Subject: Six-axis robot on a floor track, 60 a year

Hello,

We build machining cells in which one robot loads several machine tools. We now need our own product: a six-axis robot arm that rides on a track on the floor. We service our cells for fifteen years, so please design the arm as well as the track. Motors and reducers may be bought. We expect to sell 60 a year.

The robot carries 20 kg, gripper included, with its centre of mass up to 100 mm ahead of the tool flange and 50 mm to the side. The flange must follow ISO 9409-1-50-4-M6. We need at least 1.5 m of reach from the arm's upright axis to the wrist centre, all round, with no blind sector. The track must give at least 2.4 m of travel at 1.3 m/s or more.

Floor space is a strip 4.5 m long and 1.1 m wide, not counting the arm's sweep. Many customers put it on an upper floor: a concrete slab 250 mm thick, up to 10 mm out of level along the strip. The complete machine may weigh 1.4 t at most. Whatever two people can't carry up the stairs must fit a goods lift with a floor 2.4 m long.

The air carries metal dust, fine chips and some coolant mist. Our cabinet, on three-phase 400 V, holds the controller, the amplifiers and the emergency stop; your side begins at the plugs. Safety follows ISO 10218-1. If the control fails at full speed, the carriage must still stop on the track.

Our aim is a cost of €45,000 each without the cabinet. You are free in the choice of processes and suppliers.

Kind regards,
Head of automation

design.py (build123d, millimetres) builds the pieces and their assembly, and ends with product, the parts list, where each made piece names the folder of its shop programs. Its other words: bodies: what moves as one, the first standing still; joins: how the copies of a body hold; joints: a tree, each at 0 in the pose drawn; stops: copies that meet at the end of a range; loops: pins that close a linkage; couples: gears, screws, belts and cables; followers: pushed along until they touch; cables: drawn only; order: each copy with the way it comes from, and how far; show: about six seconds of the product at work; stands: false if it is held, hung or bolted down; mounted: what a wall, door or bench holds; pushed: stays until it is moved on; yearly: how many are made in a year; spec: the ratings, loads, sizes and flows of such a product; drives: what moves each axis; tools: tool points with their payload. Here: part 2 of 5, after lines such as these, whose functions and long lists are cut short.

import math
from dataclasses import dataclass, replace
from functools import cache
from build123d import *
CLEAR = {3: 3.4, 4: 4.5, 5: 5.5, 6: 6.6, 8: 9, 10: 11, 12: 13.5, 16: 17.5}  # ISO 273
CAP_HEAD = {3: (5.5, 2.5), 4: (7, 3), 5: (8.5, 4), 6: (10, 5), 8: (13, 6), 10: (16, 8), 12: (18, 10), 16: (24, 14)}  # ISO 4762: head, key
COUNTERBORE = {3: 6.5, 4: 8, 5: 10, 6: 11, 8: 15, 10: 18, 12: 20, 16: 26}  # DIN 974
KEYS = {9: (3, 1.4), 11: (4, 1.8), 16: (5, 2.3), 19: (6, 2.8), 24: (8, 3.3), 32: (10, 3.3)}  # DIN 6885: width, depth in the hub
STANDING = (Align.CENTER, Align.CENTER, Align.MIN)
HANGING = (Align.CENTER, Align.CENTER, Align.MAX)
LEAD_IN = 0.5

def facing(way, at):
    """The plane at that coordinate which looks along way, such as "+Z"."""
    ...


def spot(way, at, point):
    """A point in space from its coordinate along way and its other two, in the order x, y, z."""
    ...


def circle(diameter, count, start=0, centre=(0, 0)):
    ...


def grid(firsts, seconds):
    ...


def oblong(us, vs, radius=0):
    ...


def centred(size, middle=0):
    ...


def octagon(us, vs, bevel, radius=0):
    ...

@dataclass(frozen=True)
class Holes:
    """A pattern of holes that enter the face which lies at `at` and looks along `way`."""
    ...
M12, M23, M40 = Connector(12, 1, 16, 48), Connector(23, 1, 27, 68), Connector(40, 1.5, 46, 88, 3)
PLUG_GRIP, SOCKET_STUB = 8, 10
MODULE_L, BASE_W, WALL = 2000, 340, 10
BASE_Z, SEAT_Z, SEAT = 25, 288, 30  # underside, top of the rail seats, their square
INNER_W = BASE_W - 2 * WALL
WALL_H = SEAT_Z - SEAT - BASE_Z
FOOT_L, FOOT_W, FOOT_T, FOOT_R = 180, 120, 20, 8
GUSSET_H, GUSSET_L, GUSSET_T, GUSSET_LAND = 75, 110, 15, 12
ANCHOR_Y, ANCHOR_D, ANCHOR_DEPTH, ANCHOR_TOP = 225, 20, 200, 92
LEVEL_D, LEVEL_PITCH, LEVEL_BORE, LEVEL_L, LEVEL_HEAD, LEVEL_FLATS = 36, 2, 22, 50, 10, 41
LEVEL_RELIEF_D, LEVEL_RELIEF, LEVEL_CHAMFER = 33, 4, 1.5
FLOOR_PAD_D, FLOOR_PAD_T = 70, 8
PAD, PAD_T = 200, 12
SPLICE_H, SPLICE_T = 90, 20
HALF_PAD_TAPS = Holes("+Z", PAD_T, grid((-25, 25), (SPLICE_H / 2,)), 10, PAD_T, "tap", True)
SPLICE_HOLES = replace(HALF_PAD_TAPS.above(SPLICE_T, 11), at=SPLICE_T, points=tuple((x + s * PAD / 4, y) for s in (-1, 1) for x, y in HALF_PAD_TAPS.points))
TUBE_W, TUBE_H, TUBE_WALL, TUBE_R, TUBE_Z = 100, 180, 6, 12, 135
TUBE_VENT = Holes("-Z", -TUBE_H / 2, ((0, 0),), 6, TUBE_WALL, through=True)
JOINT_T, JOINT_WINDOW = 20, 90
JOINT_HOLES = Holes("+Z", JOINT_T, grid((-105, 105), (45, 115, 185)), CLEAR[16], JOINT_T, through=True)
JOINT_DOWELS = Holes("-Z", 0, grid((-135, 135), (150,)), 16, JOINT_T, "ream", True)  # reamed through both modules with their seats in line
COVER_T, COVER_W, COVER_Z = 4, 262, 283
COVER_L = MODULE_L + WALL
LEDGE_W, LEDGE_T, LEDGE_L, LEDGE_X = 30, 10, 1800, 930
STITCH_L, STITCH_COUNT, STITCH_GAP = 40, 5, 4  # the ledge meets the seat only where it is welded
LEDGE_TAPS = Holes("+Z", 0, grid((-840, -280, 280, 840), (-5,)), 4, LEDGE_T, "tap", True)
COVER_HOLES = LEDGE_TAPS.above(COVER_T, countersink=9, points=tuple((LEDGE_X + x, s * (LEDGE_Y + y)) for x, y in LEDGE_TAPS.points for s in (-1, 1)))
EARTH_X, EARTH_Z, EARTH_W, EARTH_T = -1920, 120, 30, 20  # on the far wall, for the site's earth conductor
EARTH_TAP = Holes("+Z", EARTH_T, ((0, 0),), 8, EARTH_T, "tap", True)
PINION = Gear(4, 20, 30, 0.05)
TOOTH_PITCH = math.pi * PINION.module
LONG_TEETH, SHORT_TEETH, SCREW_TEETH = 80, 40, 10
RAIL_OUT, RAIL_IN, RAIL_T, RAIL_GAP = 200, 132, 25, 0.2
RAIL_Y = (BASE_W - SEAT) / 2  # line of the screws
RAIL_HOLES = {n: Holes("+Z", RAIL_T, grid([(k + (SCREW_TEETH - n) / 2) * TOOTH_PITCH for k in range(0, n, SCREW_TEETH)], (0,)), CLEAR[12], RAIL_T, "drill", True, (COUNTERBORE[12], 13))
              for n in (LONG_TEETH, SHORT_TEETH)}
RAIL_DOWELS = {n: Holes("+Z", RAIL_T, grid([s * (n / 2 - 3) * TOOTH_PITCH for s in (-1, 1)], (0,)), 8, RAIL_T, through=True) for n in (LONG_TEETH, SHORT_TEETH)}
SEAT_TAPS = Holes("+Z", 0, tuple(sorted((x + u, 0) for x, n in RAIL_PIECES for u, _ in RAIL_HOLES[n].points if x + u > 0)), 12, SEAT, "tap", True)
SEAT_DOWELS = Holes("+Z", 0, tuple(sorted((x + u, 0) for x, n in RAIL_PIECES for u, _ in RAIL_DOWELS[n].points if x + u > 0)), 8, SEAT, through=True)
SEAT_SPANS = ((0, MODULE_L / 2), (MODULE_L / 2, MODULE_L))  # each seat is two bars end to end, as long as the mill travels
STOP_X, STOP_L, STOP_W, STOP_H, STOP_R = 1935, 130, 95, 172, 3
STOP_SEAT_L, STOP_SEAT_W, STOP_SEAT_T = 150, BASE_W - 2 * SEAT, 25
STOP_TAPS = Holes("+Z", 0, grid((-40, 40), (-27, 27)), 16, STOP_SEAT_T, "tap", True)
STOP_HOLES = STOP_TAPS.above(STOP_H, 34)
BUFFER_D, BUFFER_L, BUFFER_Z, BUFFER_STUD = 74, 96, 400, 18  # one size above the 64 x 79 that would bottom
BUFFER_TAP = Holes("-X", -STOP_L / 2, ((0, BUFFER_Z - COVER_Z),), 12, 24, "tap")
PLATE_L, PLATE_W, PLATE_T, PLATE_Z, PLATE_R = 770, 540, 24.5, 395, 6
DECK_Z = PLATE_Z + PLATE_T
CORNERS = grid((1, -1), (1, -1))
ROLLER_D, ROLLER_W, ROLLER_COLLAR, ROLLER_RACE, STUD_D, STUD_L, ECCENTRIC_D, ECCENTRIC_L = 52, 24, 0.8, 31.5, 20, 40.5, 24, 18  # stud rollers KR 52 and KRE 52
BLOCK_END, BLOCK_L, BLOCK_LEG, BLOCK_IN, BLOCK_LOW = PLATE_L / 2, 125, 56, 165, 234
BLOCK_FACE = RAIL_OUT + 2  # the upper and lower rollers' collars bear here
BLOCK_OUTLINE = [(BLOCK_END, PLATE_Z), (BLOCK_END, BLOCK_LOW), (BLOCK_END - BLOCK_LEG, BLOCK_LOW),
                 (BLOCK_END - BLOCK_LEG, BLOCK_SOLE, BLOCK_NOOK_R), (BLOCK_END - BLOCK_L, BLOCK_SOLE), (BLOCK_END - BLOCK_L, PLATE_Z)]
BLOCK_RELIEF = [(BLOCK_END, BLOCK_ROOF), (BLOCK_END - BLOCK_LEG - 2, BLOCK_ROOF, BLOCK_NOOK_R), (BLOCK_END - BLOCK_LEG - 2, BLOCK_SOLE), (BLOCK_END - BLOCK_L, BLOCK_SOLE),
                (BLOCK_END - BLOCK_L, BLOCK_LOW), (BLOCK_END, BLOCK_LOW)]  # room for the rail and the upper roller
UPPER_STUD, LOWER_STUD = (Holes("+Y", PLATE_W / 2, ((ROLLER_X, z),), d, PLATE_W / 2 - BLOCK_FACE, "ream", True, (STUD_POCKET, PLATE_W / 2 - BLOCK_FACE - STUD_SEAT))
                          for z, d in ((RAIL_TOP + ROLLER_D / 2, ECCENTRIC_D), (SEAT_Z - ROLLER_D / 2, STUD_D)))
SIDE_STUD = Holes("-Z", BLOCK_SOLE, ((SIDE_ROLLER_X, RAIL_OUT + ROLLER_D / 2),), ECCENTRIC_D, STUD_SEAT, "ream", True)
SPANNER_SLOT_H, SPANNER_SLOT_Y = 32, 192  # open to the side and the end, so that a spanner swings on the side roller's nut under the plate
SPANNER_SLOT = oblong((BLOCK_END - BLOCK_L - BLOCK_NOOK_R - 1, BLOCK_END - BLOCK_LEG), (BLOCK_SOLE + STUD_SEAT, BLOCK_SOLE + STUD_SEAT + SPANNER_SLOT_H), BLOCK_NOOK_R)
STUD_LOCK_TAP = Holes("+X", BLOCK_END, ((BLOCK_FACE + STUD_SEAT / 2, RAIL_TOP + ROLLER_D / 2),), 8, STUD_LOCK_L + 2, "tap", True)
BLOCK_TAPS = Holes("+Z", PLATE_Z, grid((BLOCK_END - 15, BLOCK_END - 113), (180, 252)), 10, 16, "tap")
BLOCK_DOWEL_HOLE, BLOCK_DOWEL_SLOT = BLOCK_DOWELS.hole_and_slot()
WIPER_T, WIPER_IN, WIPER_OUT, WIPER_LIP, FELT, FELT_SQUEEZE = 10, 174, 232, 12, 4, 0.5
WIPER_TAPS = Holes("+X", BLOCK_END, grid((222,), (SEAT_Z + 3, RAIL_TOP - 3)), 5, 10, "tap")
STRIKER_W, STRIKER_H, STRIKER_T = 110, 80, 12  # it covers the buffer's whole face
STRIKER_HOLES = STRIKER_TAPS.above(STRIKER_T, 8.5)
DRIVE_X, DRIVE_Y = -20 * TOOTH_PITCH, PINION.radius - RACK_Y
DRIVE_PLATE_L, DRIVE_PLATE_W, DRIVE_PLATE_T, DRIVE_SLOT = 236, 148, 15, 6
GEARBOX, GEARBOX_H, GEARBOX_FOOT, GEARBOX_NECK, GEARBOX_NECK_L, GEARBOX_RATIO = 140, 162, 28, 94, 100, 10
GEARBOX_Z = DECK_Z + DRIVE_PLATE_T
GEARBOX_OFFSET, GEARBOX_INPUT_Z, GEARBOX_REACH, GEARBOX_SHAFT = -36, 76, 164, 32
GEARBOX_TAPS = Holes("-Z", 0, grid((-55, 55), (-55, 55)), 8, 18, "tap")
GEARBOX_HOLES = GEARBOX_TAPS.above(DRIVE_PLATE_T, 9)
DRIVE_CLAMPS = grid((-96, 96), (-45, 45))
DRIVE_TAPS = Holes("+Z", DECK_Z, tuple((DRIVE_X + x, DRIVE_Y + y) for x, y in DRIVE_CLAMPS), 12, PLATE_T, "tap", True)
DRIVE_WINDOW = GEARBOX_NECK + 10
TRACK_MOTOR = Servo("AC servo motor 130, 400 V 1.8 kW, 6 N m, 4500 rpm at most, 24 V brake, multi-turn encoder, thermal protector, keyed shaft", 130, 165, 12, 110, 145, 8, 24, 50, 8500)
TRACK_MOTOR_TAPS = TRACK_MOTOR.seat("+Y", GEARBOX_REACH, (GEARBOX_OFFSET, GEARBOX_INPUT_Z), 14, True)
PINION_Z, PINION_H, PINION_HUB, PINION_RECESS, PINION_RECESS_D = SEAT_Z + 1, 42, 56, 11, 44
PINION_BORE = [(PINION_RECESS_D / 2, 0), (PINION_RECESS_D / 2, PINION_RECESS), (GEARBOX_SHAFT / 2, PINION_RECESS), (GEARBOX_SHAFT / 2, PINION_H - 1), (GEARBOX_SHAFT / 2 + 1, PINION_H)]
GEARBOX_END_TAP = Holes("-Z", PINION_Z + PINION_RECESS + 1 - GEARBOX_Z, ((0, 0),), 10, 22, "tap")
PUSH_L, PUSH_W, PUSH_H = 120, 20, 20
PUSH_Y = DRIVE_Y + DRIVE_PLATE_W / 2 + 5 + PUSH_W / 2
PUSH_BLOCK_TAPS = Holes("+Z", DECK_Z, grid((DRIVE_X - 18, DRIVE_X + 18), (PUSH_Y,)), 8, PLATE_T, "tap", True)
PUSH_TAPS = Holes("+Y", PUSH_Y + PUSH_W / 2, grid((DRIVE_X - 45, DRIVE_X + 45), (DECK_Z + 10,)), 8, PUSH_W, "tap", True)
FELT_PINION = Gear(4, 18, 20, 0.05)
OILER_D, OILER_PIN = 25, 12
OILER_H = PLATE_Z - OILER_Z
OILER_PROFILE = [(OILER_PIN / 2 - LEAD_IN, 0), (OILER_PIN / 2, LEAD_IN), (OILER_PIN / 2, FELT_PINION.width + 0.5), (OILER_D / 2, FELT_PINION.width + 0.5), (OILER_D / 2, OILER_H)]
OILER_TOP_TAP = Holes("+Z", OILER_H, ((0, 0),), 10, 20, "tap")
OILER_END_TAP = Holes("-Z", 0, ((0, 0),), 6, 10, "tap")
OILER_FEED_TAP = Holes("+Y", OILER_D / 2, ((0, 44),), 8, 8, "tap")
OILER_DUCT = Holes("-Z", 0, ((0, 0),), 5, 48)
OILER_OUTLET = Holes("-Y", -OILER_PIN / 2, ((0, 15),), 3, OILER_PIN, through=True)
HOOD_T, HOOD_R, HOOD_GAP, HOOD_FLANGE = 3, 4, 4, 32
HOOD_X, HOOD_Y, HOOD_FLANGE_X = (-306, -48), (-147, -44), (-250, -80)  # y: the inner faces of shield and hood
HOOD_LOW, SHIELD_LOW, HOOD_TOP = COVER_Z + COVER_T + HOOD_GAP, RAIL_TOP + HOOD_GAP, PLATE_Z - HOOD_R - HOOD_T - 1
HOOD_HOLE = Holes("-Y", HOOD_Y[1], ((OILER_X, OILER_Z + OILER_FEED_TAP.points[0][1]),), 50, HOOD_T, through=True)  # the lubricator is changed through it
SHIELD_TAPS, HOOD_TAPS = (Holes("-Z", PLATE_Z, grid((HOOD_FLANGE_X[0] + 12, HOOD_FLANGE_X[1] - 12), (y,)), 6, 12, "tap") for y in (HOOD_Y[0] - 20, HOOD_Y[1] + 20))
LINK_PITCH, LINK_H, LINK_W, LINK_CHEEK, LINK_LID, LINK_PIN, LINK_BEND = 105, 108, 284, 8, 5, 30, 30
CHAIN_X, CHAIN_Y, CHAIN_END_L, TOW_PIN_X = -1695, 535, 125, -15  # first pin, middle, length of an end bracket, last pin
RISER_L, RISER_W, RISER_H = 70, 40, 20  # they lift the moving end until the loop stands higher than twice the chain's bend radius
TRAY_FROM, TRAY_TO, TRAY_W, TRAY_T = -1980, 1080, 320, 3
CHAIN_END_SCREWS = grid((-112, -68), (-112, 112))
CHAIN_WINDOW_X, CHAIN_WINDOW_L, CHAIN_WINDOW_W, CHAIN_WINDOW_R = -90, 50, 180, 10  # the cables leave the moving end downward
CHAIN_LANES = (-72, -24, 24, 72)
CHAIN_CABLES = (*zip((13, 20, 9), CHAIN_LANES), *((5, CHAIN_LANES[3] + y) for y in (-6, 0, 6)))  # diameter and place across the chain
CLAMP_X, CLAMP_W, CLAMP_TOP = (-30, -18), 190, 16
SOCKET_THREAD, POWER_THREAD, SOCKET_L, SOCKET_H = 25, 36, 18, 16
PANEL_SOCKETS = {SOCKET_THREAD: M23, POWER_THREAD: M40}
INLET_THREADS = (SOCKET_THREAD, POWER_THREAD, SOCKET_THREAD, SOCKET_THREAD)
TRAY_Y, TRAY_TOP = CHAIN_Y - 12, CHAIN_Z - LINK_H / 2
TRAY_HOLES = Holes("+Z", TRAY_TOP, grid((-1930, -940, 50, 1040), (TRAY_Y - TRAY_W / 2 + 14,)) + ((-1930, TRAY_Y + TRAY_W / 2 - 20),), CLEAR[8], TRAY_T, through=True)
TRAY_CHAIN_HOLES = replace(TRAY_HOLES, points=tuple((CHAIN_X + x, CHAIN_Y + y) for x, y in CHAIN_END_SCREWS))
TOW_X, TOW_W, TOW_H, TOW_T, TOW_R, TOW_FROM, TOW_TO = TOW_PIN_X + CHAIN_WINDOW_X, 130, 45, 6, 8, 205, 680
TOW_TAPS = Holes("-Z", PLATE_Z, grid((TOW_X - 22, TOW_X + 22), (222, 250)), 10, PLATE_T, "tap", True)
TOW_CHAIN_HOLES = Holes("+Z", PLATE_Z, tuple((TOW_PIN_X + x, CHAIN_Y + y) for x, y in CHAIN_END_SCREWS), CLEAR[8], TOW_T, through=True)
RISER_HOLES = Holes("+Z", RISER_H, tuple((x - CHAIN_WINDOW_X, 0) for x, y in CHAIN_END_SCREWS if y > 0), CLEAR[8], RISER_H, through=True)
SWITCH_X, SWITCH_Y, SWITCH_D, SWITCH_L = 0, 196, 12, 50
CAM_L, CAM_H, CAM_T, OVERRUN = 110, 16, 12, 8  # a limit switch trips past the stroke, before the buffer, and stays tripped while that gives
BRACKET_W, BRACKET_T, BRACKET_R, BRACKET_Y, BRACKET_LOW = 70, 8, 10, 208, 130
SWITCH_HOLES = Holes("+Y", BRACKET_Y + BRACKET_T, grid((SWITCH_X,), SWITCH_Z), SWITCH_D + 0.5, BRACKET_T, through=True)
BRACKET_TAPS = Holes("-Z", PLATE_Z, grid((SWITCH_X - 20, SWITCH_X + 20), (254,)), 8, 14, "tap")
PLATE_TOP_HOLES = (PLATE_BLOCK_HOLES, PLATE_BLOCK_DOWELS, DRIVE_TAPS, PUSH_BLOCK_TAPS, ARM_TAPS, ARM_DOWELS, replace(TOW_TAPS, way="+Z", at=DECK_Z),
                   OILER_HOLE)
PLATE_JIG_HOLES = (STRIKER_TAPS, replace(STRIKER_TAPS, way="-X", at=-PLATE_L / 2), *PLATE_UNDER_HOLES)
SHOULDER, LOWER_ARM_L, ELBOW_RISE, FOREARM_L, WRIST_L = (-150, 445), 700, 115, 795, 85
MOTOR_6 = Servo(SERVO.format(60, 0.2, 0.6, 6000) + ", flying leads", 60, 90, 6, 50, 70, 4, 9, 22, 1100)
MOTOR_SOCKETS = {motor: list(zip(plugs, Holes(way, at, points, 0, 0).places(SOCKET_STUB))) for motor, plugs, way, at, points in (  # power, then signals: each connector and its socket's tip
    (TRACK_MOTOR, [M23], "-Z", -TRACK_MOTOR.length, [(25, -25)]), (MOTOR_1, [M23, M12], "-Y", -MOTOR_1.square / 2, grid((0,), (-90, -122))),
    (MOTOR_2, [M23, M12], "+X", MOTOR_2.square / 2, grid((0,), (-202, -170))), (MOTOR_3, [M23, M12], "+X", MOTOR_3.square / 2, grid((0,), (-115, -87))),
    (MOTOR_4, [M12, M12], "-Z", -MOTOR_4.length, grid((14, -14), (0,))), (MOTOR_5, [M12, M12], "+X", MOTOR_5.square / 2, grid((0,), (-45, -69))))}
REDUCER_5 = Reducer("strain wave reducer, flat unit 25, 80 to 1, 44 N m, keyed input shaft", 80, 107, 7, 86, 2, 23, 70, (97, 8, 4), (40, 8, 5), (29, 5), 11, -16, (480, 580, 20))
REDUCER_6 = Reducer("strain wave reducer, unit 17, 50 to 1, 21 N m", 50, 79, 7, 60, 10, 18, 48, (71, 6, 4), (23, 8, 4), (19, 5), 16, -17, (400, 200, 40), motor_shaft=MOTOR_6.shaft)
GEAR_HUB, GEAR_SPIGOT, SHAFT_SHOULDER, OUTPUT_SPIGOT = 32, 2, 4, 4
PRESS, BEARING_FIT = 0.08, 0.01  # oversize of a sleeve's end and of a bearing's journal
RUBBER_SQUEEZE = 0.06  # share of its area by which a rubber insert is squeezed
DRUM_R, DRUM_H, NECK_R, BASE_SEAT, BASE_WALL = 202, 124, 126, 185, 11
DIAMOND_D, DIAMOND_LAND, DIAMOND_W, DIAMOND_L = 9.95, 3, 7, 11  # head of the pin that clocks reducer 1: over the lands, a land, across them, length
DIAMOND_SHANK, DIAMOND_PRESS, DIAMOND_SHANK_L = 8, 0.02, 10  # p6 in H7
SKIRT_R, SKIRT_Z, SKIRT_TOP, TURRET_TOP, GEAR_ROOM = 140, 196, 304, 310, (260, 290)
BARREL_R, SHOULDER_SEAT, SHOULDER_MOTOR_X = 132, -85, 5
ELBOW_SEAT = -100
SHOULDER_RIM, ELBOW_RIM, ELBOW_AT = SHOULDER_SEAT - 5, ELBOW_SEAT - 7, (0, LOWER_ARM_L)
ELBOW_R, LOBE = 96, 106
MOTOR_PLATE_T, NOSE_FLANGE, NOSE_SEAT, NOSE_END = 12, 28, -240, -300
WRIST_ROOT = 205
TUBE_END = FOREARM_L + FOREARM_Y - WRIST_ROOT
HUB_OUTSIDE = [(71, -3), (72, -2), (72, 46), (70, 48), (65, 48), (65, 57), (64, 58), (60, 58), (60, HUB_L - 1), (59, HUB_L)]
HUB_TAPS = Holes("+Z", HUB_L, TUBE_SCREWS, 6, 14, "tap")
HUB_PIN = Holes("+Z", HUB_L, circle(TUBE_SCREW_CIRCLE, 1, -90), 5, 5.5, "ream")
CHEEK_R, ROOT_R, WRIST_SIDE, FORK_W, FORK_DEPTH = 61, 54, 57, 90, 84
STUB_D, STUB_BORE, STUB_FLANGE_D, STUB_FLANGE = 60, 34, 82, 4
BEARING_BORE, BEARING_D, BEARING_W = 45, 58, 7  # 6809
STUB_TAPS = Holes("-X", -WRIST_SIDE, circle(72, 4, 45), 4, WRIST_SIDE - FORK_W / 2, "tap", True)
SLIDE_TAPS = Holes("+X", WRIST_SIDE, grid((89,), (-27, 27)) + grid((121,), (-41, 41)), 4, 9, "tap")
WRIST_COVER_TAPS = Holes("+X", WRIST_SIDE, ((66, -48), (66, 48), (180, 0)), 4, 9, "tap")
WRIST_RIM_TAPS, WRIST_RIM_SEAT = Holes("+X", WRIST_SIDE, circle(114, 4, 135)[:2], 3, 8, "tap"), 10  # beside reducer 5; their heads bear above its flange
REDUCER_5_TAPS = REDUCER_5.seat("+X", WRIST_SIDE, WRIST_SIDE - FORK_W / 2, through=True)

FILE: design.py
WRIST_TAPS = (REDUCER_5_TAPS, SLIDE_TAPS, STUB_TAPS, *(replace(taps, way=way, at=at) for taps in (WRIST_COVER_TAPS, WRIST_RIM_TAPS) for way, at in (("+X", WRIST_SIDE), ("-X", -WRIST_SIDE))),
              replace(HUB_TAPS, way="+Y", at=WRIST_ROOT, depth=12), replace(HUB_PIN, way="+Y", at=WRIST_ROOT))
TILT_W, TILT_H, TILT_BEVEL, TILT_Y, TILT_ROOM, TILT_ROOM_R, TILT_WALL_Y, TILT_CAP = 88, 84, 7, (-39, 40), 64, 10.5, -28, 28
HEAD_Y = -51  # front of the plate that carries motor and reducer 6
TILT_OUTLINE, TILT_POCKET = octagon(centred(TILT_W), centred(TILT_H), TILT_BEVEL), oblong(centred(TILT_ROOM), centred(TILT_ROOM), TILT_ROOM_R)
HEAD_BORES = [(REDUCER_6.body_d, HEAD_Y + REDUCER_6.below + 1), (MOTOR_6.pilot, TILT_WALL_Y + 1)]
STUB_SHOULDER, JOURNAL_R = TILT_W / 2 - WRIST_SIDE, (BEARING_BORE + BEARING_FIT) / 2
STUB_OUTSIDE = [(JOURNAL_R - LEAD_IN, STUB_SHOULDER - BEARING_W), (JOURNAL_R, STUB_SHOULDER - BEARING_W + LEAD_IN), (JOURNAL_R, STUB_SHOULDER), (BEARING_BORE / 2 + 2, STUB_SHOULDER),
                (BEARING_BORE / 2 + 2, STUB_SHOULDER + 1), (STUB_D / 2 - 1, STUB_SHOULDER + 1), (STUB_D / 2 - 0.02, STUB_SHOULDER + 2), (STUB_D / 2 - 0.02, 0), (STUB_FLANGE_D / 2, 0), (STUB_FLANGE_D / 2, STUB_FLANGE)]
TILT_OUTPUT = WRIST_SIDE + REDUCER_5.flange - REDUCER_5.output_z
TILT_HOLES = REDUCER_5.output("-X", TILT_OUTPUT).above(TILT_OUTPUT - TILT_ROOM / 2 + 1, 5)
TILT_PIN = REDUCER_5.pin("+X", TILT_OUTPUT)
TILT_CAP_TAPS = Holes("+Y", TILT_Y[1], grid((-37, 37), (-34, 34)), 3, 8, "tap")
TILT_HEAD_TAPS = replace(TILT_CAP_TAPS, way="-Y", at=TILT_Y[0], d=5, depth=11, points=grid((-36, 36), (-33.5, 33.5)))
HEAD_SPIGOT = oblong(centred(TILT_ROOM - 0.1), centred(TILT_ROOM - 0.1), TILT_ROOM_R + 0.5)
HEAD_HOLES = (REDUCER_6.seat("-Y", HEAD_Y, 8.2), MOTOR_6.seat("+Y", TILT_WALL_Y, (0, 0), 9), TILT_HEAD_TAPS.above(TILT_Y[0] - HEAD_Y))
TILT_BEARING_BORES = [(BEARING_D, BEARING_W + 1 - TILT_W / 2), (BEARING_D - 4, 1 - TILT_ROOM / 2)]  # H7, and 1 deeper: reducer 5 locates the axis, so this outer ring floats
# Each arm motor has a power cable of 4 cores and a screened 24 V signal cable of 10; these are their places across the harness
CABLE_D = {**{f"power {n}": d for n, d in enumerate((8, 10, 7, 6, 6, 6), 1)}, **{f"signal {n}": 6 for n in range(1, 7)}}
ARM_LANES = dict(zip(("power 3", "signal 3", "signal 4", "power 6", "signal 5", "signal 6", "power 5", "power 4"), (*circle(16, 7, 180 / 7), (0, 0))))
TURRET_LANES = {**{name: (-7 - a, -b) for name, (a, b) in ARM_LANES.items()}, "signal 1": (4, -13), "power 1": (11, -6), "power 2": (11, 5), "signal 2": (4, 13)}
FOREARM_LANES = {"power 5": (12, 0), "signal 5": (-12, 0), "power 6": (0, 22), "signal 6": (0, -22)}
DOME_LANES = {"power 3": (-4.5, 0), "signal 3": (4.5, 0)}
TURRET_CABLES, ARM_CABLES, DOME_CABLES = (tuple((CABLE_D[name], lane) for name, lane in lanes.items()) for lanes in (TURRET_LANES, ARM_LANES, DOME_LANES))
FOREARM_CABLES = tuple((M12.body - 0.5 if name.endswith("6") else CABLE_D[name], lane) for name, lane in FOREARM_LANES.items())  # this clamp grips the sockets for motor 6's leads
ARM_CLAMP_Y, DOME_CLAMP_Y, TUBE_CLAMP_Z, CLAMP_L = 82, 52, TUBE_END - 98, 8
# Tool flange ISO 9409-1-50-4-M6
FLANGE_D, FLANGE_RECESS_D, FLANGE_RECESS = 63, 31.5, 6
FLANGE_T = WRIST_L + HEAD_Y - REDUCER_6.output_z
FLANGE_OUTSIDE = [(FLANGE_D / 2 - LEAD_IN, -3), (FLANGE_D / 2, LEAD_IN - 3), (FLANGE_D / 2, FLANGE_T - LEAD_IN), (FLANGE_D / 2 - LEAD_IN, FLANGE_T)]
FLANGE_SCREW_HOLES = REDUCER_6.output("+Z", 0).above(FLANGE_T - FLANGE_RECESS, 4.5)
FLANGE_HOLES = (Holes("+Z", FLANGE_T, circle(50, 4, 45), 6, 9, "tap"), Holes("+Z", FLANGE_T, circle(50, 1, 90), 6, 7, "ream"), FLANGE_SCREW_HOLES)
FLANGE_PIN = REDUCER_6.pin("-Z", 0)

# ---- Zero marks: a notch on either side of each joint; they line up with the lower arm upright and the forearm level
MARK = (3, 1.5)  # width and depth; a notch runs from its first point to its second
BASE_MARK, SKIRT_MARK = Holes("+Z", BASE_SEAT + OUTPUT_SPIGOT, grid((114, NECK_R), (0,)), *MARK), Holes("-Z", SKIRT_Z, grid((NECK_R, SKIRT_R), (0,)), *MARK)
BARREL_MARK = Holes("-X", SHOULDER_SEAT, grid((SHOULDER[0] + 118, SHOULDER[0] + BARREL_R), SHOULDER[1:]), *MARK)
LOWER_ARM_MARKS = (Holes("+X", SHOULDER_RIM, grid((112, 127), (0,)), *MARK), Holes("+X", ELBOW_RIM, grid((88, 99), (LOWER_ARM_L,)), *MARK))
HOUSING_MARK = Holes("-X", ELBOW_SEAT, grid((89, ELBOW_R), (0,)), *MARK)
NOSE_MARK, HUB_MARK = Holes("-Y", NOSE_END, grid((74, 86), (ELBOW_RISE,)), *MARK), Holes("+X", HUB_OUTSIDE[2][0], grid((0,), (36, 49)), *MARK)
CHEEK_MARK, TILT_MARK = Holes("-Z", -CHEEK_R, grid((44, 52), (0,)), *MARK), Holes("-Z", -TILT_H / 2, grid((28, 40), (0,)), *MARK)
HEAD_MARK, FLANGE_MARK = Holes("-Y", HEAD_Y, grid((41, 45), (0,)), *MARK), Holes("+Z", FLANGE_T, grid((29, 33), (0,)), *MARK)


# ======== Features that many pieces share; each works on the piece that is being built

def block(xs, ys, zs, mode=Mode.ADD):
    with Locations(tuple(sum(span) / 2 for span in (xs, ys, zs))):
        Box(*(abs(b - a) for a, b in (xs, ys, zs)), mode=mode)


def along(axis, centre=(0, 0), at=0):
    """The plane square to that axis, with its origin on a line through centre."""
    plane = facing("+" + axis, at)
    return Plane(spot("+" + axis, at, centre), plane.x_dir, plane.z_dir)


def barrel(axis, d, start, end, centre=(0, 0), mode=Mode.ADD):
    with Locations(along(axis, centre, min(start, end))):
        Cylinder(d / 2, abs(end - start), align=STANDING, mode=mode)


def outline(plane, corners):
    """A sketch through corners (u, v) or (u, v, radius)."""
    area = sum(a[0] * b[1] - a[1] * b[0] for a, b in zip(corners, [*corners[1:], corners[0]]))
    with BuildSketch(plane, mode=Mode.PRIVATE) as sketch:
        Polygon(*[c[:2] for c in (corners if area > 0 else corners[::-1])], align=None)
        for u, v, radius in (c for c in corners if len(c) > 2 and c[2]):
            fillet(sketch.vertices().sort_by_distance((u, v, 0))[0], radius)
    return sketch.sketch


def section(axis, at, corners):
    """An outline across that axis; its corners give the other two coordinates in the order x, y, z."""
    return outline(facing("-Y" if axis == "Y" else "+" + axis, at), corners)


def prism(axis, start, end, corners, mode=Mode.ADD):
    extrude(section(axis, min(start, end), corners), abs(end - start), dir=along(axis).z_dir, mode=mode)


def turned(profile, axis="Z", centre=(0, 0), mode=Mode.ADD):
    """Revolves corners (radius, place along the axis)."""
    plane = along(axis, centre)
    revolve(outline(Plane(plane.origin, plane.x_dir, -plane.y_dir), profile), Axis(plane.origin, plane.z_dir), mode=mode)


def hexagon(flats, start, end, mode=Mode.ADD):
    prism("Z", start, end, circle(flats / math.cos(math.pi / 6), 6), mode)


def drill(*patterns):
    for holes in patterns:
        r, sunk = holes.d / 2, holes.counterbore[1] if holes.counterbore else 0
        mouth = holes.countersink / 2 or r + 0.3 * (holes.kind == "ream" and not sunk)
        profile = [(0, 0), (holes.counterbore[0] / 2, 0), (holes.counterbore[0] / 2, -sunk), (r, -sunk)] if sunk else [(0, 0), (mouth, 0)]
        profile += [(r, r - mouth)] * (mouth > r) + [(r, -holes.depth)]
        if holes.through:
            profile += [(0, -holes.depth)]
        else:  # the drill runs on below the thread or the reamed length, and ends in its point
            pilot, deep = holes.drill_d / 2, holes.drilled
            profile += [(pilot, -holes.depth), (pilot, -deep)] * (pilot < r) + [(0, -deep - 0.6 * pilot)]
        with BuildPart(mode=Mode.PRIVATE) as cutter:
            turned(profile)
        with Locations(*holes.places(sunk)):
            add(cutter.part, mode=Mode.SUBTRACT)


def notch(*marks):
    for mark in marks:
        plane = facing(mark.way, mark.at)
        start, end = (plane.to_local_coords(place.position) for place in mark.places())
        with BuildSketch(plane, mode=Mode.PRIVATE) as slot:
            SlotCenterPoint((start + end) / 2, end, mark.d)
        extrude(slot.sketch, mark.depth, dir=-plane.z_dir, mode=Mode.SUBTRACT)


def dowel_slot(slot):
    """A notch as wide as its dowel, with a lead-in at its mouth."""
    notch(slot)
    chamfer(edges(Select.LAST).filter_by(lambda edge: facing(slot.way, slot.at).contains(edge @ 0.5)), LEAD_IN)


def teeth(gear, start=0.0):
    """Involute teeth of 20 degrees round z; one tooth lies on +x."""
    base, root = gear.radius * math.cos(math.radians(20)), gear.radius - 1.25 * gear.module

    def involute(r):
        angle = math.acos(min(base / r, 1))
        return math.tan(angle) - angle

    def flank(k, side, r):
        half = (math.pi * gear.module / 2 - gear.backlash) / (2 * gear.radius) + involute(gear.radius) - involute(r)
        angle = 2 * math.pi * k / gear.teeth + side * half
        return r * math.cos(angle), r * math.sin(angle), start

    def hollow(k, side, rolled):
        """The root's curve, which the corner of the hob leaves as it rolls by."""
        corner = gear.module * (math.pi / 4 - 1.25 * slope) + gear.backlash / 2
        angle = 2 * math.pi * k / gear.teeth + side * (math.pi / gear.teeth - math.atan(rolled / root) - (corner - rolled) / gear.radius)
        return math.hypot(root, rolled) * math.cos(angle), math.hypot(root, rolled) * math.sin(angle), start

    slope, edges = math.tan(math.radians(20)), []
    run = 1.25 * gear.module / slope
    low = math.hypot(root, run)
    radii = [low + (gear.tip - low) * (k / 5) ** 1.5 for k in range(6)]
    for k in range(gear.teeth):
        for side in (-1, 1):
            edges += [Edge.make_spline([Vector(flank(k, side, r)) for r in radii]), Edge.make_three_point_arc(hollow(k, side, 0), hollow(k, side, 0.6 * run), flank(k, side, low))]
        edges += [Edge.make_line(flank(k, -1, gear.tip), flank(k, 1, gear.tip)), Edge.make_line(hollow(k, 1, 0), hollow(k + 1, -1, 0))]
    extrude(Face(Wire(edges)), gear.width, dir=(0, 0, 1))


def keyway(shaft, start, end):
    width, depth = KEYS[shaft]
    block((0, shaft / 2 + depth), centred(width), (start, end), Mode.SUBTRACT)


def key(shaft, start, end):
    width, depth = KEYS[shaft]
    block((shaft / 2 - 1.5, shaft / 2 + depth - 0.3), centred(width - 0.02), (start, end))


# ======== Standard parts

def shank(d, length):
    return [(d / 2, 0.6 - length), (d / 2 - 0.6, -length), (0, -length)]


@cache
def make_cap_screw(d, length):
    head, socket = CAP_HEAD[d]
    with BuildPart() as screw:
        turned([(0, d), (head / 2 - d / 10, d), (head / 2, 0.9 * d), (head / 2, 0), (d / 2, 0), *shank(d, length)])
        hexagon(socket, 0.45 * d, d, Mode.SUBTRACT)
    return screw.part


@cache
def make_button_screw(d, length):
    head, socket = {3: (5.7, 2), 4: (7.6, 2.5), 5: (9.5, 3), 6: (10.5, 4), 8: (14, 5), 10: (17.5, 6)}[d]
    with BuildPart() as screw:
        turned([(0, 0.55 * d), (0.42 * d, 0.55 * d), (0.4 * head, 0.35 * d), (head / 2, 0.08 * d), (head / 2, 0), (d / 2, 0), *shank(d, length)])
        hexagon(socket, 0.2 * d, d, Mode.SUBTRACT)
    return screw.part


@cache
def make_countersunk_screw(d, length):
    with BuildPart() as screw:
        turned([(0, 0), (1.12 * d, 0), (d / 2, -0.62 * d), *shank(d, length)])
        hexagon(0.625 * d, -0.44 * d, 0, Mode.SUBTRACT)
    return screw.part


@cache
def make_set_screw(d, length):
    with BuildPart() as screw:
        turned([(0, 0), (d / 2, 0), *shank(d, length)])
        hexagon(d / 2, -d / 2, 0, Mode.SUBTRACT)
    return screw.part


@cache
def make_nut(d, flats, height):
    with BuildPart() as nut:
        hexagon(flats, 0, height)
        turned([(d / 2, 0), (0.49 * flats, 0), (0.6 * flats, flats / 15), (0.6 * flats, height - flats / 15), (0.49 * flats, height), (d / 2, height)], mode=Mode.INTERSECT)
    return nut.part


@cache
def make_insert_nut(d, flats, height, top):
    plain = make_nut(d, flats, height)
    with BuildPart() as nut:
        add(plain)
        turned([(d / 2, height), (0.47 * flats, height), (0.4 * flats, top), (d / 2, top)])
    return nut.part


@cache
def make_ring(bore, outside, height):
    with BuildPart() as ring:
        Cylinder(outside / 2, height, align=STANDING)
        Hole(bore / 2)
    return ring.part


@cache
def make_dowel(d, length):
    with BuildPart() as pin:
        Cylinder(d / 2, length, align=STANDING)
        chamfer(pin.edges().filter_by(GeomType.CIRCLE), d / 10)
    return pin.part


@cache
def make_diamond_pin():
    """Its shoulder bears on z = 0; the head touches its hole only with two lands, which look along y."""
    stem, r, edge = (DIAMOND_SHANK + DIAMOND_PRESS) / 2, DIAMOND_D / 2, math.sqrt(DIAMOND_D ** 2 - DIAMOND_LAND ** 2) / 2
    relief = [(DIAMOND_W / 2, 0), (DIAMOND_LAND / 2, edge), (DIAMOND_D, DIAMOND_D), (DIAMOND_D, -DIAMOND_D), (DIAMOND_LAND / 2, -edge)]
    with BuildPart() as pin:
        turned([(0, DIAMOND_L), (r - 2 * LEAD_IN, DIAMOND_L), (r, DIAMOND_L - 2 * LEAD_IN), (r, 0), (stem, 0), *shank(2 * stem, DIAMOND_SHANK_L)])
        for side in (-1, 1):
            prism("Z", 0, DIAMOND_L, [(side * x, y) for x, y in relief], Mode.SUBTRACT)
    return pin.part


@cache
def make_spring_pin(d, length):
    plain = make_dowel(d, length)
    with BuildPart() as pin:
        add(plain)
        Hole(d / 2 - 1.5)
        block((0, d), centred(d / 10), (0, length), Mode.SUBTRACT)
    return pin.part


# ======== Base

@cache
def make_side_plate():
    with BuildPart() as plate:
        prism("Z", 0, WALL, oblong((0, MODULE_L), (0, WALL_H)))
    return plate.part


@cache
def make_end_plate():
    with BuildPart() as plate:
        prism("Z", 0, WALL, oblong(centred(BASE_W), (0, COVER_Z - BASE_Z)))
    return plate.part


@cache
def make_joint_plate():
    with BuildPart() as plate:
        prism("Z", 0, JOINT_T, oblong(centred(INNER_W), (0, WALL_H)))
        barrel("Z", JOINT_WINDOW, 0, JOINT_T, (0, WALL_H / 2), Mode.SUBTRACT)
        drill(JOINT_HOLES, JOINT_DOWELS)
    return plate.part


@cache
def make_cross_tube():
    with BuildPart() as tube:
        prism("Y", *centred(INNER_W), oblong(centred(TUBE_W), centred(TUBE_H), TUBE_R))
        prism("Y", *centred(INNER_W), oblong(centred(TUBE_W - 2 * TUBE_WALL), centred(TUBE_H - 2 * TUBE_WALL), TUBE_R - TUBE_WALL), Mode.SUBTRACT)
        drill(TUBE_VENT)
    return tube.part


def seat_holes(span):
    return [replace(holes, points=tuple(point for point in holes.points if span[0] < point[0] < span[1])) for holes in (SEAT_TAPS, SEAT_DOWELS)]


def seat_bar(span):
    with BuildPart() as bar:
        prism("X", *span, oblong(centred(SEAT), (-SEAT, 0)))
        drill(*seat_holes(span))
    return bar.part


@cache
def make_rail_seat():
    return seat_bar(SEAT_SPANS[0])


@cache
def make_end_rail_seat():
    return seat_bar(SEAT_SPANS[1])


@cache
def make_cover_ledge():
    with BuildPart() as bar:
        prism("X", *centred(LEDGE_L), oblong(centred(LEDGE_W), (-LEDGE_T, 0)))
        pitch = (LEDGE_L - STITCH_L) / (STITCH_COUNT - 1)
        with Locations((0, LEDGE_W / 2)), GridLocations(pitch, 0, STITCH_COUNT - 1, 1):
            Box(pitch - STITCH_L, 2 * STITCH_GAP, LEDGE_T, align=HANGING, mode=Mode.SUBTRACT)
        drill(LEDGE_TAPS)
    return bar.part


@cache
def make_wall_pad():
    with BuildPart() as pad:
        prism("Z", 0, PAD_T, oblong(centred(PAD), (0, PAD)))
    return pad.part


@cache
def make_half_pad():
    with BuildPart() as pad:
        prism("Z", 0, PAD_T, oblong(centred(PAD / 2), (0, PAD)))
        drill(HALF_PAD_TAPS)
    return pad.part


@cache
def make_earth_boss():
    with BuildPart() as boss:
        prism("Z", 0, EARTH_T, oblong(centred(EARTH_W), centred(EARTH_W)))
        drill(EARTH_TAP)
    return boss.part


@cache
def make_splice_plate():
    with BuildPart() as plate:
        prism("Z", 0, SPLICE_T, oblong(centred(PAD), (0, SPLICE_H), 10))
        drill(SPLICE_HOLES)
    return plate.part


@cache
def make_foot_plate():
    """Its origin is the levelling bolt; the wall lies toward -y."""
    wall = BASE_W / 2 - ANCHOR_Y
    with BuildPart() as plate:
        prism("Z", 0, FOOT_T, [(-FOOT_L / 2, wall), (FOOT_L / 2, wall), (FOOT_L / 2, wall + FOOT_W, FOOT_R), (-FOOT_L / 2, wall + FOOT_W, FOOT_R)])
        Hole(LEVEL_D / 2)
    return plate.part


@cache
def make_gusset():
    with BuildPart() as plate:
        prism("Z", 0, GUSSET_T, [(0, 0), (GUSSET_L, 0), (GUSSET_L, GUSSET_LAND / 2), (GUSSET_LAND, GUSSET_H), (0, GUSSET_H)])
    return plate.part


@cache
def make_levelling_bolt():
    """Hollow, so that the anchor passes through it; its tip stands on the floor pad."""
    with BuildPart() as bolt:
        hexagon(LEVEL_FLATS, LEVEL_L, LEVEL_L + LEVEL_HEAD)
        turned([(0, 0), (LEVEL_D / 2 - LEVEL_CHAMFER, 0), (LEVEL_D / 2, LEVEL_CHAMFER), (LEVEL_D / 2, LEVEL_L - LEVEL_RELIEF), (LEVEL_RELIEF_D / 2, LEVEL_L - LEVEL_RELIEF), (LEVEL_RELIEF_D / 2, LEVEL_L), (0, LEVEL_L)])
        Hole(LEVEL_BORE / 2)
    return bolt.part


@cache
def make_floor_pad():
    return make_ring(LEVEL_BORE, FLOOR_PAD_D, FLOOR_PAD_T)


@cache
def make_anchor():
    """A stud with a flared foot, bonded in the floor."""
    with BuildPart() as stud:
        turned([(0, -ANCHOR_DEPTH), (18, -ANCHOR_DEPTH, 8), (20, 35 - ANCHOR_DEPTH), (ANCHOR_D / 2, 85 - ANCHOR_DEPTH), (ANCHOR_D / 2, ANCHOR_TOP - 2), (ANCHOR_D / 2 - 2, ANCHOR_TOP), (0, ANCHOR_TOP)])
    return stud.part


@cache
def make_centre_cover():
    with BuildPart() as sheet:
        prism("Z", 0, COVER_T, oblong((0.2, COVER_L), centred(COVER_W)))
        prism("Z", 0, COVER_T, oblong((STOP_X - STOP_L / 2 - 1, COVER_L + 10), centred(STOP_W + 2), 2), Mode.SUBTRACT)
        drill(COVER_HOLES)
    return sheet.part


def rail(count, rack):
    """A rail piece of so many tooth pitches; its screws stand on y = 0 and its races toward +y."""
    inner, depth, slope = RAIL_IN - RAIL_Y, 2.25 * PINION.module, math.tan(math.radians(20))
    mouth = TOOTH_PITCH / 4 + PINION.module * slope
    with BuildPart() as bar:
        with BuildSketch():
            with Locations((0, (RAIL_IN + RAIL_OUT) / 2 - RAIL_Y)):
                Rectangle(count * TOOTH_PITCH - RAIL_GAP, RAIL_OUT - RAIL_IN)
            if rack:
                with Locations((0, inner)), GridLocations(TOOTH_PITCH, 0, count + 1, 1):
                    Polygon((-mouth, 0), (mouth, 0), (mouth - depth * slope, depth), (depth * slope - mouth, depth), align=None, mode=Mode.SUBTRACT)
        extrude(amount=RAIL_T)
        drill(RAIL_HOLES[count], RAIL_DOWELS[count])
    return bar.part


@cache
def make_long_rack_rail():
    return rail(LONG_TEETH, True)


@cache
def make_short_rack_rail():
    return rail(SHORT_TEETH, True)


@cache
def make_long_plain_rail():
    return rail(LONG_TEETH, False)


@cache
def make_short_plain_rail():
    return rail(SHORT_TEETH, False)


@cache
def make_stop_seat():
    with BuildPart() as plate:
        prism("Z", -STOP_SEAT_T, 0, oblong((MODULE_L - STOP_X - STOP_SEAT_L, MODULE_L - STOP_X), centred(STOP_SEAT_W)))
        drill(STOP_TAPS)
    return plate.part


@cache
def make_stop_block():
    with BuildPart() as stop:
        prism("Z", 0, STOP_H, oblong(centred(STOP_L), centred(STOP_W), STOP_R))
        drill(STOP_HOLES, BUFFER_TAP)
    return stop.part


@cache
def make_buffer():
    r = BUFFER_D / 2
    with BuildPart() as buffer:
        turned([(0, BUFFER_L), (r - 9, BUFFER_L, 5), (r - 7, BUFFER_L - 18), (r, BUFFER_L - 22), (r, BUFFER_L / 2), (r - 3, BUFFER_L / 2 - 3), (r, BUFFER_L / 2 - 6), (r, 0), (BUFFER_TAP.d / 2, 0), *shank(BUFFER_TAP.d, BUFFER_STUD)])
    return buffer.part

@cache
def make_switch_cam():
    with BuildPart() as cam:
        prism("X", *centred(CAM_L), oblong((0, CAM_T), centred(CAM_H)))
    return cam.part


@cache
def make_chain_tray():
    with BuildPart() as sheet:
        prism("Z", TRAY_TOP - TRAY_T, TRAY_TOP, oblong((TRAY_FROM, TRAY_TO), centred(TRAY_W, TRAY_Y), 5))
        drill(TRAY_HOLES, TRAY_CHAIN_HOLES)
    return sheet.part


# ======== Carriage

@cache
def make_carriage_plate():
    with BuildPart() as plate:
        prism("Z", PLATE_Z, DECK_Z, oblong(centred(PLATE_L), centred(PLATE_W), PLATE_R))
        barrel("Z", DRIVE_WINDOW, PLATE_Z, DECK_Z, (DRIVE_X, DRIVE_Y), Mode.SUBTRACT)
        drill(*PLATE_TOP_HOLES, *PLATE_JIG_HOLES)
    return plate.part


@cache
def make_right_roller_block():
    with BuildPart() as housing:
        prism("Y", BLOCK_IN, PLATE_W / 2, BLOCK_OUTLINE)
        prism("Y", BLOCK_IN, BLOCK_FACE, BLOCK_RELIEF, Mode.SUBTRACT)
        prism("Y", SPANNER_SLOT_Y, PLATE_W / 2, SPANNER_SLOT, Mode.SUBTRACT)
        drill(UPPER_STUD, LOWER_STUD, SIDE_STUD, STUD_LOCK_TAP, BLOCK_TAPS, BLOCK_DOWEL_HOLE, WIPER_TAPS)
        dowel_slot(BLOCK_DOWEL_SLOT)
    return housing.part


@cache
def make_left_roller_block():
    right = make_right_roller_block()
    with BuildPart() as housing:
        mirror(right, Plane.YZ)
    return housing.part


@cache
def make_roller_stud(eccentric):
    """The collar bears on z = 0, and the stud points up."""
    end = -2 * ROLLER_COLLAR - ROLLER_W
    with BuildPart() as stud:
        turned([(0, end), (ROLLER_RACE / 2, end), (ROLLER_RACE / 2, 0), (STUD_D / 2, 0), (STUD_D / 2, STUD_L - 1), (STUD_D / 2 - 1, STUD_L), (0, STUD_L)])
        if eccentric:  # its throw of 1 sets the roller on the rail; it is drawn on the stud's axis
            barrel("Z", ECCENTRIC_D, 0, ECCENTRIC_L)
        hexagon(8, end, end + 6, Mode.SUBTRACT)
        hexagon(8, STUD_L - 6, STUD_L, Mode.SUBTRACT)
    return stud.part


@cache
def make_roller_ring():
    with BuildPart() as ring:
        barrel("Z", ROLLER_D, -ROLLER_COLLAR - ROLLER_W, -ROLLER_COLLAR)
        chamfer(ring.edges().filter_by(GeomType.CIRCLE), 1)
        barrel("Z", ROLLER_RACE + 0.1, -ROLLER_COLLAR - ROLLER_W, 0, mode=Mode.SUBTRACT)
    return ring.part


@cache
def make_wiper_box():
    """It embraces the rail's edge; z = 0 is the middle of the rail."""
    with BuildPart() as box:
        prism("X", *centred(WIPER_T), oblong((WIPER_IN, WIPER_OUT), centred(RAIL_T + 2 * WIPER_LIP), 3))
        block(centred(WIPER_T), (WIPER_IN, RAIL_OUT + FELT), centred(RAIL_T + 2 * FELT), Mode.SUBTRACT)
        drill(WIPER_TAPS.above(WIPER_T, at=WIPER_T / 2, points=tuple((y, z - SEAT_Z - RAIL_T / 2) for y, z in WIPER_TAPS.points)))
    return box.part


@cache
def make_wiper_felt():
    with BuildPart() as felt:
        block(centred(WIPER_T), (WIPER_IN, RAIL_OUT + FELT), centred(RAIL_T + 2 * FELT))
        block(centred(WIPER_T), (WIPER_IN, RAIL_OUT - FELT_SQUEEZE), centred(RAIL_T - 2 * FELT_SQUEEZE), Mode.SUBTRACT)
    return felt.part


@cache
def make_striker():
    with BuildPart() as plate:
        prism("Y", *centred(STRIKER_W), oblong((PLATE_L / 2, PLATE_L / 2 + STRIKER_T), centred(STRIKER_H, BUFFER_Z)))
        drill(STRIKER_HOLES)
    return plate.part


@cache
def make_drive_plate():
    """Its slots let the pinion be set into the rack."""
    with BuildPart() as plate:
        with BuildSketch():
            RectangleRounded(DRIVE_PLATE_L, DRIVE_PLATE_W, 5)
            Circle(GEARBOX_NECK / 2, mode=Mode.SUBTRACT)
            with Locations(*DRIVE_CLAMPS):
                SlotCenterToCenter(DRIVE_SLOT, CLEAR[DRIVE_TAPS.d], rotation=90, mode=Mode.SUBTRACT)
        extrude(amount=-DRIVE_PLATE_T)
        drill(GEARBOX_HOLES)
    return plate.part


@cache
def make_push_block():
    with BuildPart() as bar:
        prism("X", *centred(PUSH_L, DRIVE_X), oblong(centred(PUSH_W, PUSH_Y), (DECK_Z, DECK_Z + PUSH_H)))
        drill(PUSH_BLOCK_TAPS.above(PUSH_H), PUSH_TAPS)
    return bar.part


@cache
def make_gearbox_case():
    """It stands on z = 0 with its output pointing down and its motor lantern toward +y."""
    square, inlet, lid = centred(GEARBOX), (GEARBOX_OFFSET, GEARBOX_INPUT_Z), GEARBOX_H - 50
    with BuildPart() as case:
        prism("Z", 0, GEARBOX_FOOT, oblong(square, square, 5))
        prism("Z", lid, GEARBOX_H, oblong(square, square, 5))
        chamfer(case.edges().group_by(Axis.Z)[-1], 2)
        barrel("Z", GEARBOX - 6, 0, lid)
        for x, y in CORNERS:
            block(centred(16, x * (GEARBOX / 2 - 10)), centred(16, y * (GEARBOX / 2 - 10)), (0, lid))
        turned([(0, 0), (GEARBOX_NECK / 2 - 0.02, 0), (GEARBOX_NECK / 2 - 0.02, -DRIVE_PLATE_T), (40, -DRIVE_PLATE_T - 8), (40, -GEARBOX_NECK_L), (0, -GEARBOX_NECK_L)])
        turned([(0, 20), (33, 20), (33, 76), (45, 82), (45, 100), (57, 106), (57, GEARBOX_REACH), (0, GEARBOX_REACH)], "Y", inlet)
        prism("Y", GEARBOX_REACH - TRACK_MOTOR_TAPS.depth, GEARBOX_REACH, oblong(centred(TRACK_MOTOR.square, inlet[0]), centred(TRACK_MOTOR.square, inlet[1]), 12))
        barrel("Y", TRACK_MOTOR.pilot, GEARBOX_REACH - 5, GEARBOX_REACH, inlet, Mode.SUBTRACT)
        barrel("Y", 44.4, 30, GEARBOX_REACH, inlet, Mode.SUBTRACT)
        barrel("Y", 30.4, 0, 30, inlet, Mode.SUBTRACT)
        barrel("Z", 40.2, -GEARBOX_NECK_L, lid + 20, mode=Mode.SUBTRACT)
        barrel("Z", 116, GEARBOX_INPUT_Z + 22, lid + 4, mode=Mode.SUBTRACT)
        barrel("Z", 14, GEARBOX_H - 4, GEARBOX_H, (-25, 10), Mode.SUBTRACT)  # oil plug
        drill(GEARBOX_TAPS, TRACK_MOTOR_TAPS)
    return case.part


@cache
def make_gearbox_output():
    shoulder, tip = PINION_Z + PINION_H - GEARBOX_Z, GEARBOX_END_TAP.at
    with BuildPart() as shaft:
        turned([(0, tip), (GEARBOX_SHAFT / 2 - 1, tip), (GEARBOX_SHAFT / 2, tip + 1), (GEARBOX_SHAFT / 2, shoulder), (20, shoulder), (20, GEARBOX_H - 31), (0, GEARBOX_H - 31)])
        barrel("Z", 114, GEARBOX_INPUT_Z + 22.5, GEARBOX_H - 46.5)  # crown wheel
        key(GEARBOX_SHAFT, tip + 2, shoulder - 1)
        drill(GEARBOX_END_TAP)
    return shaft.part


@cache
def make_gearbox_input():
    """Coupling and hypoid pinion, in the motor's coordinates."""
    with BuildPart() as shaft:
        barrel("Z", 44, SHAFT_SHOULDER, GEARBOX_REACH - 30.5)
        barrel("Z", 30, 8, GEARBOX_REACH - 0.5)
        barrel("Z", TRACK_MOTOR.shaft, 0, TRACK_MOTOR.shaft_length + 2, mode=Mode.SUBTRACT)
        keyway(TRACK_MOTOR.shaft, 0, TRACK_MOTOR.shaft_length + 2)
    return shaft.part


@cache
def make_track_pinion():
    with BuildPart() as gear:
        teeth(PINION)
        barrel("Z", PINION_HUB, 0, PINION_H)
        turned([(0, 0), *PINION_BORE, (0, PINION_H)], mode=Mode.SUBTRACT)
        keyway(GEARBOX_SHAFT, 0, PINION_H)
    return gear.part


@cache
def make_oiler_post():
    """Oil runs down its middle and out into the felt pinion."""
    with BuildPart() as post:
        turned([(0, 0), *OILER_PROFILE, (0, OILER_H)])
        drill(OILER_DUCT, OILER_TOP_TAP, OILER_END_TAP, OILER_FEED_TAP, OILER_OUTLET)
    return post.part


@cache
def make_felt_pinion():
    with BuildPart() as gear:
        teeth(FELT_PINION)
        Hole(OILER_PIN / 2 + 0.05)
    return gear.part


@cache
def make_lubricator():
    with BuildPart() as cartridge:
        turned([(0, 95), (22, 95, 5), (22, 28), (8, 12), (8, 0), (OILER_FEED_TAP.d / 2, 0), *shank(OILER_FEED_TAP.d, 6)])
        barrel("Z", 3, -6, 20, mode=Mode.SUBTRACT)
    return cartridge.part


def guard_flange(inner, outward):
    """The tab that rises from a guard's wall and is bent outward under the carriage."""
    outer, edge, under = inner + outward * HOOD_T, inner + outward * HOOD_FLANGE, PLATE_Z - HOOD_T
    prism("X", *HOOD_FLANGE_X, [(inner, HOOD_TOP), (inner, PLATE_Z, HOOD_R + HOOD_T), (edge, PLATE_Z), (edge, under), (outer, under, HOOD_R), (outer, HOOD_TOP)])


@cache
def make_pinion_hood():
    (left, right), front, back = HOOD_X, HOOD_Y[0] + 1, HOOD_Y[1]
    with BuildPart() as hood:
        prism("Z", HOOD_LOW, HOOD_TOP, [(left, front), (left, back + HOOD_T, HOOD_R + HOOD_T), (right, back + HOOD_T, HOOD_R + HOOD_T), (right, front),
                                        (right - HOOD_T, front), (right - HOOD_T, back, HOOD_R), (left + HOOD_T, back, HOOD_R), (left + HOOD_T, front)])
        block(HOOD_X, (front, HOOD_GAP - RAIL_IN), (HOOD_LOW, SHIELD_LOW), Mode.SUBTRACT)
        guard_flange(back, 1)
        drill(HOOD_HOLE, HOOD_TAPS.above(HOOD_T))
    return hood.part


@cache
def make_rack_shield():
    with BuildPart() as shield:
        block(HOOD_X, (HOOD_Y[0] - HOOD_T, HOOD_Y[0]), (SHIELD_LOW, HOOD_TOP))
        guard_flange(HOOD_Y[0], -1)
        drill(SHIELD_TAPS.above(HOOD_T))
    return shield.part


@cache
def make_tow_arm():
    (left, right), low, web = centred(TOW_W, TOW_X), PLATE_Z - TOW_H, PLATE_Z - TOW_T
    with BuildPart() as channel:
        prism("Y", TOW_FROM, TOW_TO, [(left, low), (left, PLATE_Z, TOW_R + TOW_T), (right, PLATE_Z, TOW_R + TOW_T), (right, low),
                                      (right - TOW_T, low), (right - TOW_T, web, TOW_R), (left + TOW_T, web, TOW_R), (left + TOW_T, low)])
        prism("Z", web, PLATE_Z, oblong(centred(CHAIN_WINDOW_L, TOW_X), centred(CHAIN_WINDOW_W, CHAIN_Y), CHAIN_WINDOW_R), Mode.SUBTRACT)
        drill(TOW_TAPS.above(TOW_T), TOW_CHAIN_HOLES)
    return channel.part


@cache
def make_chain_riser():
    with BuildPart() as bar:
        prism("X", *centred(RISER_L), oblong(centred(RISER_W), (0, RISER_H)))
        drill(RISER_HOLES)
    return bar.part


@cache
def make_switch_bracket():
    back, under = BRACKET_Y + BRACKET_T, PLATE_Z - BRACKET_T
    with BuildPart() as angle:
        prism("X", *centred(BRACKET_W, SWITCH_X), [(BRACKET_Y, BRACKET_LOW), (BRACKET_Y, PLATE_Z, BRACKET_R + BRACKET_T), (PLATE_W / 2, PLATE_Z), (PLATE_W / 2, under), (back, under, BRACKET_R), (back, BRACKET_LOW)])
        drill(BRACKET_TAPS.above(BRACKET_T), SWITCH_HOLES)
    return angle.part


@cache
def make_switch():
    with BuildPart() as sensor:
        Cylinder(SWITCH_D / 2, SWITCH_L, align=STANDING)
        chamfer(sensor.edges().filter_by(GeomType.CIRCLE), 0.6)
    return sensor.part


# ======== Cable chain: a link runs along x from its holes to its pins, and bends toward +z

def chain_cheeks(at, toward, outer):
    """A pair of round-ended cheeks: outer ones with holes, or inner ones with pins."""
    for side in (-1, 1):
        edge = LINK_W / 2 - (0 if outer else LINK_CHEEK + 0.3)
        span = (side * edge, side * (edge - LINK_CHEEK))
        barrel("Y", LINK_PITCH - 9, *span, (at, 0))
        block((at + math.copysign(16, toward - at), toward), span, centred(LINK_H - (0 if outer else 2 * LINK_LID)))
        if outer:
            barrel("Y", LINK_PIN + 0.3, *span, (at, 0), Mode.SUBTRACT)
        else:
            barrel("Y", LINK_PIN, side * edge, side * LINK_W / 2, (at, 0))


def chain_walls(span):
    for side in (-1, 1):
        block(span, (side * LINK_W / 2, side * (LINK_W / 2 - 2 * LINK_CHEEK - 0.3)), centred(LINK_H))


@cache
def make_chain_link():
    between = centred(LINK_W - 2 * LINK_CHEEK - 0.6)
    with BuildPart() as link:
        chain_cheeks(0, LINK_PITCH / 2, True)
        chain_cheeks(LINK_PITCH, LINK_PITCH / 2, False)
        chain_walls(centred(6, LINK_PITCH / 2))
        block((0.1, LINK_PITCH - 0.1), between, (-LINK_H / 2, LINK_LID - LINK_H / 2))
        block((16, LINK_PITCH - 16), between, (LINK_H / 2 - LINK_LID, LINK_H / 2))
    return link.part


def chain_end(fixed):
    """An end bracket; it reaches toward -x from its pivot and stands on its floor."""
    box = (-CHAIN_END_L, 3 - LINK_PITCH / 2)
    with BuildPart() as end:
        block(box, centred(LINK_W), centred(LINK_H))
        block((box[0] + LINK_LID, box[1]), centred(LINK_W - 4 * LINK_CHEEK - 0.6), centred(LINK_H - 2 * LINK_LID), Mode.SUBTRACT)
        chain_cheeks(0, box[1] - 1, not fixed)
        for z in centred(LINK_H - LINK_LID):
            block((box[1], -16), centred(LINK_W - 2 * LINK_CHEEK - 0.6), centred(LINK_LID, z))
        drill(Holes("+Z", LINK_H / 2, CHAIN_END_SCREWS, CLEAR[8], LINK_H, "drill", True, (COUNTERBORE[8], LINK_H - LINK_LID)))
        if fixed:
            for y, d in zip(CHAIN_LANES, INLET_THREADS):
                barrel("X", d + 0.4, box[0], box[0] + LINK_LID, (y, 0), Mode.SUBTRACT)
        else:
            prism("Z", -LINK_H / 2, 0, oblong(centred(CHAIN_WINDOW_L, CHAIN_WINDOW_X), centred(CHAIN_WINDOW_W), CHAIN_WINDOW_R), Mode.SUBTRACT)
    return end.part


@cache
def make_chain_fixed_end():
    return chain_end(True)


@cache
def make_chain_moving_end():
    return chain_end(False)


@cache
def make_chain_cable_clamp():
    with BuildPart() as clamp:
        block(CLAMP_X, centred(CLAMP_W), (LINK_LID - LINK_H / 2, CLAMP_TOP))
        for d, y in CHAIN_CABLES:
            barrel("X", d, *CLAMP_X, (y, 0), Mode.SUBTRACT)
    return clamp.part


@cache
def make_cable_clamp(d, length, cables):
    """A slit rubber insert: pressed into its bore, it grips the cables, each a diameter and a place."""
    with BuildPart() as insert:
        barrel("Z", d * (1 + RUBBER_SQUEEZE / 2), 0, length)
        for size, point in cables:
            barrel("Z", size, 0, length, point, Mode.SUBTRACT)
    return insert.part


def socket_stub(plug, tip):
    """The threaded shell of a socket, with its key."""
    r, inside = plug.d / 2, plug.d / 2 - plug.wall
    with BuildPart(mode=Mode.PRIVATE) as shell:
        turned([(0, -PLUG_GRIP), (inside, -PLUG_GRIP), (inside, 0), (r, 0), (r, -SOCKET_STUB), (0, -SOCKET_STUB)])
        block((inside - 1, inside + 0.5), centred(1.5), (-PLUG_GRIP, -2))
    add(tip * shell.part)


@cache
def make_socket(d):
    """A panel socket: its collar bears on z = 0 and its fixing thread points down."""
    r, neck = d / 2, SOCKET_H - SOCKET_STUB
    with BuildPart() as socket:
        turned([(0, neck), (r + 3.5, neck), (r + 3.5, 0), (r, 0), *shank(d, SOCKET_L)])
        socket_stub(PANEL_SOCKETS[d], Pos(0, 0, SOCKET_H))
    return socket.part


@cache
def make_lead_socket():
    """A socket on a cable's end; the cable leaves at z = 0."""
    with BuildPart() as socket:
        barrel("Z", M12.body, 0, M12.length - SOCKET_STUB)
        socket_stub(M12, Pos(0, 0, M12.length))
    return socket.part


@cache
def make_plug(plug):
    """The socket's tip lies on z = 0; the cable leaves at the top."""
    r, top = plug.body / 2, plug.length - PLUG_GRIP
    with BuildPart() as shell:
        turned([(0, top), (0.7 * r, top), (0.9 * r, 0.7 * top), (0.9 * r, 0.2 * top), (r, 0.15 * top), (r, -PLUG_GRIP), (plug.d / 2, -PLUG_GRIP), (plug.d / 2, 0), (0, 0)])
    return shell.part


# ======== Servo motors

def rotor_room(motor, play=0.0):
    return [(0, SHAFT_SHOULDER), (motor.shaft / 2 + 3 + play, SHAFT_SHOULDER), (motor.shaft / 2 + 3 + play, play - motor.flange - 4), (0.26 * motor.square + play, play - motor.flange - 4),
            (0.26 * motor.square + play, -0.55 * motor.length - play), (motor.shaft / 2 + play, -0.55 * motor.length - play), (motor.shaft / 2 + play, play - 0.66 * motor.length),
            (0.33 * motor.square + play, play - 0.66 * motor.length), (0.33 * motor.square + play, -0.7 * motor.length - play),  # brake disc
            (motor.shaft / 2 + play, -0.7 * motor.length - play), (motor.shaft / 2 + play, -0.92 * motor.length - play), (0, -0.92 * motor.length - play)]


def motor_front(motor):
    """Flange, pilot, socket and the rotor's room."""
    square = centred(motor.square)
    prism("Z", -motor.flange, 0, oblong(square, square, motor.square / 12))
    turned([(0, 0), (motor.pilot / 2 - 0.02, 0), (motor.pilot / 2 - 0.02, 2.5), (motor.pilot / 2 - LEAD_IN, 3), (0, 3)])
    turned(rotor_room(motor, 0.2), mode=Mode.SUBTRACT)
    drill(motor.seat("-Z", 0, (0, 0), 0).above(motor.flange))
    for plug, tip in MOTOR_SOCKETS.get(motor, ()):
        socket_stub(plug, tip)
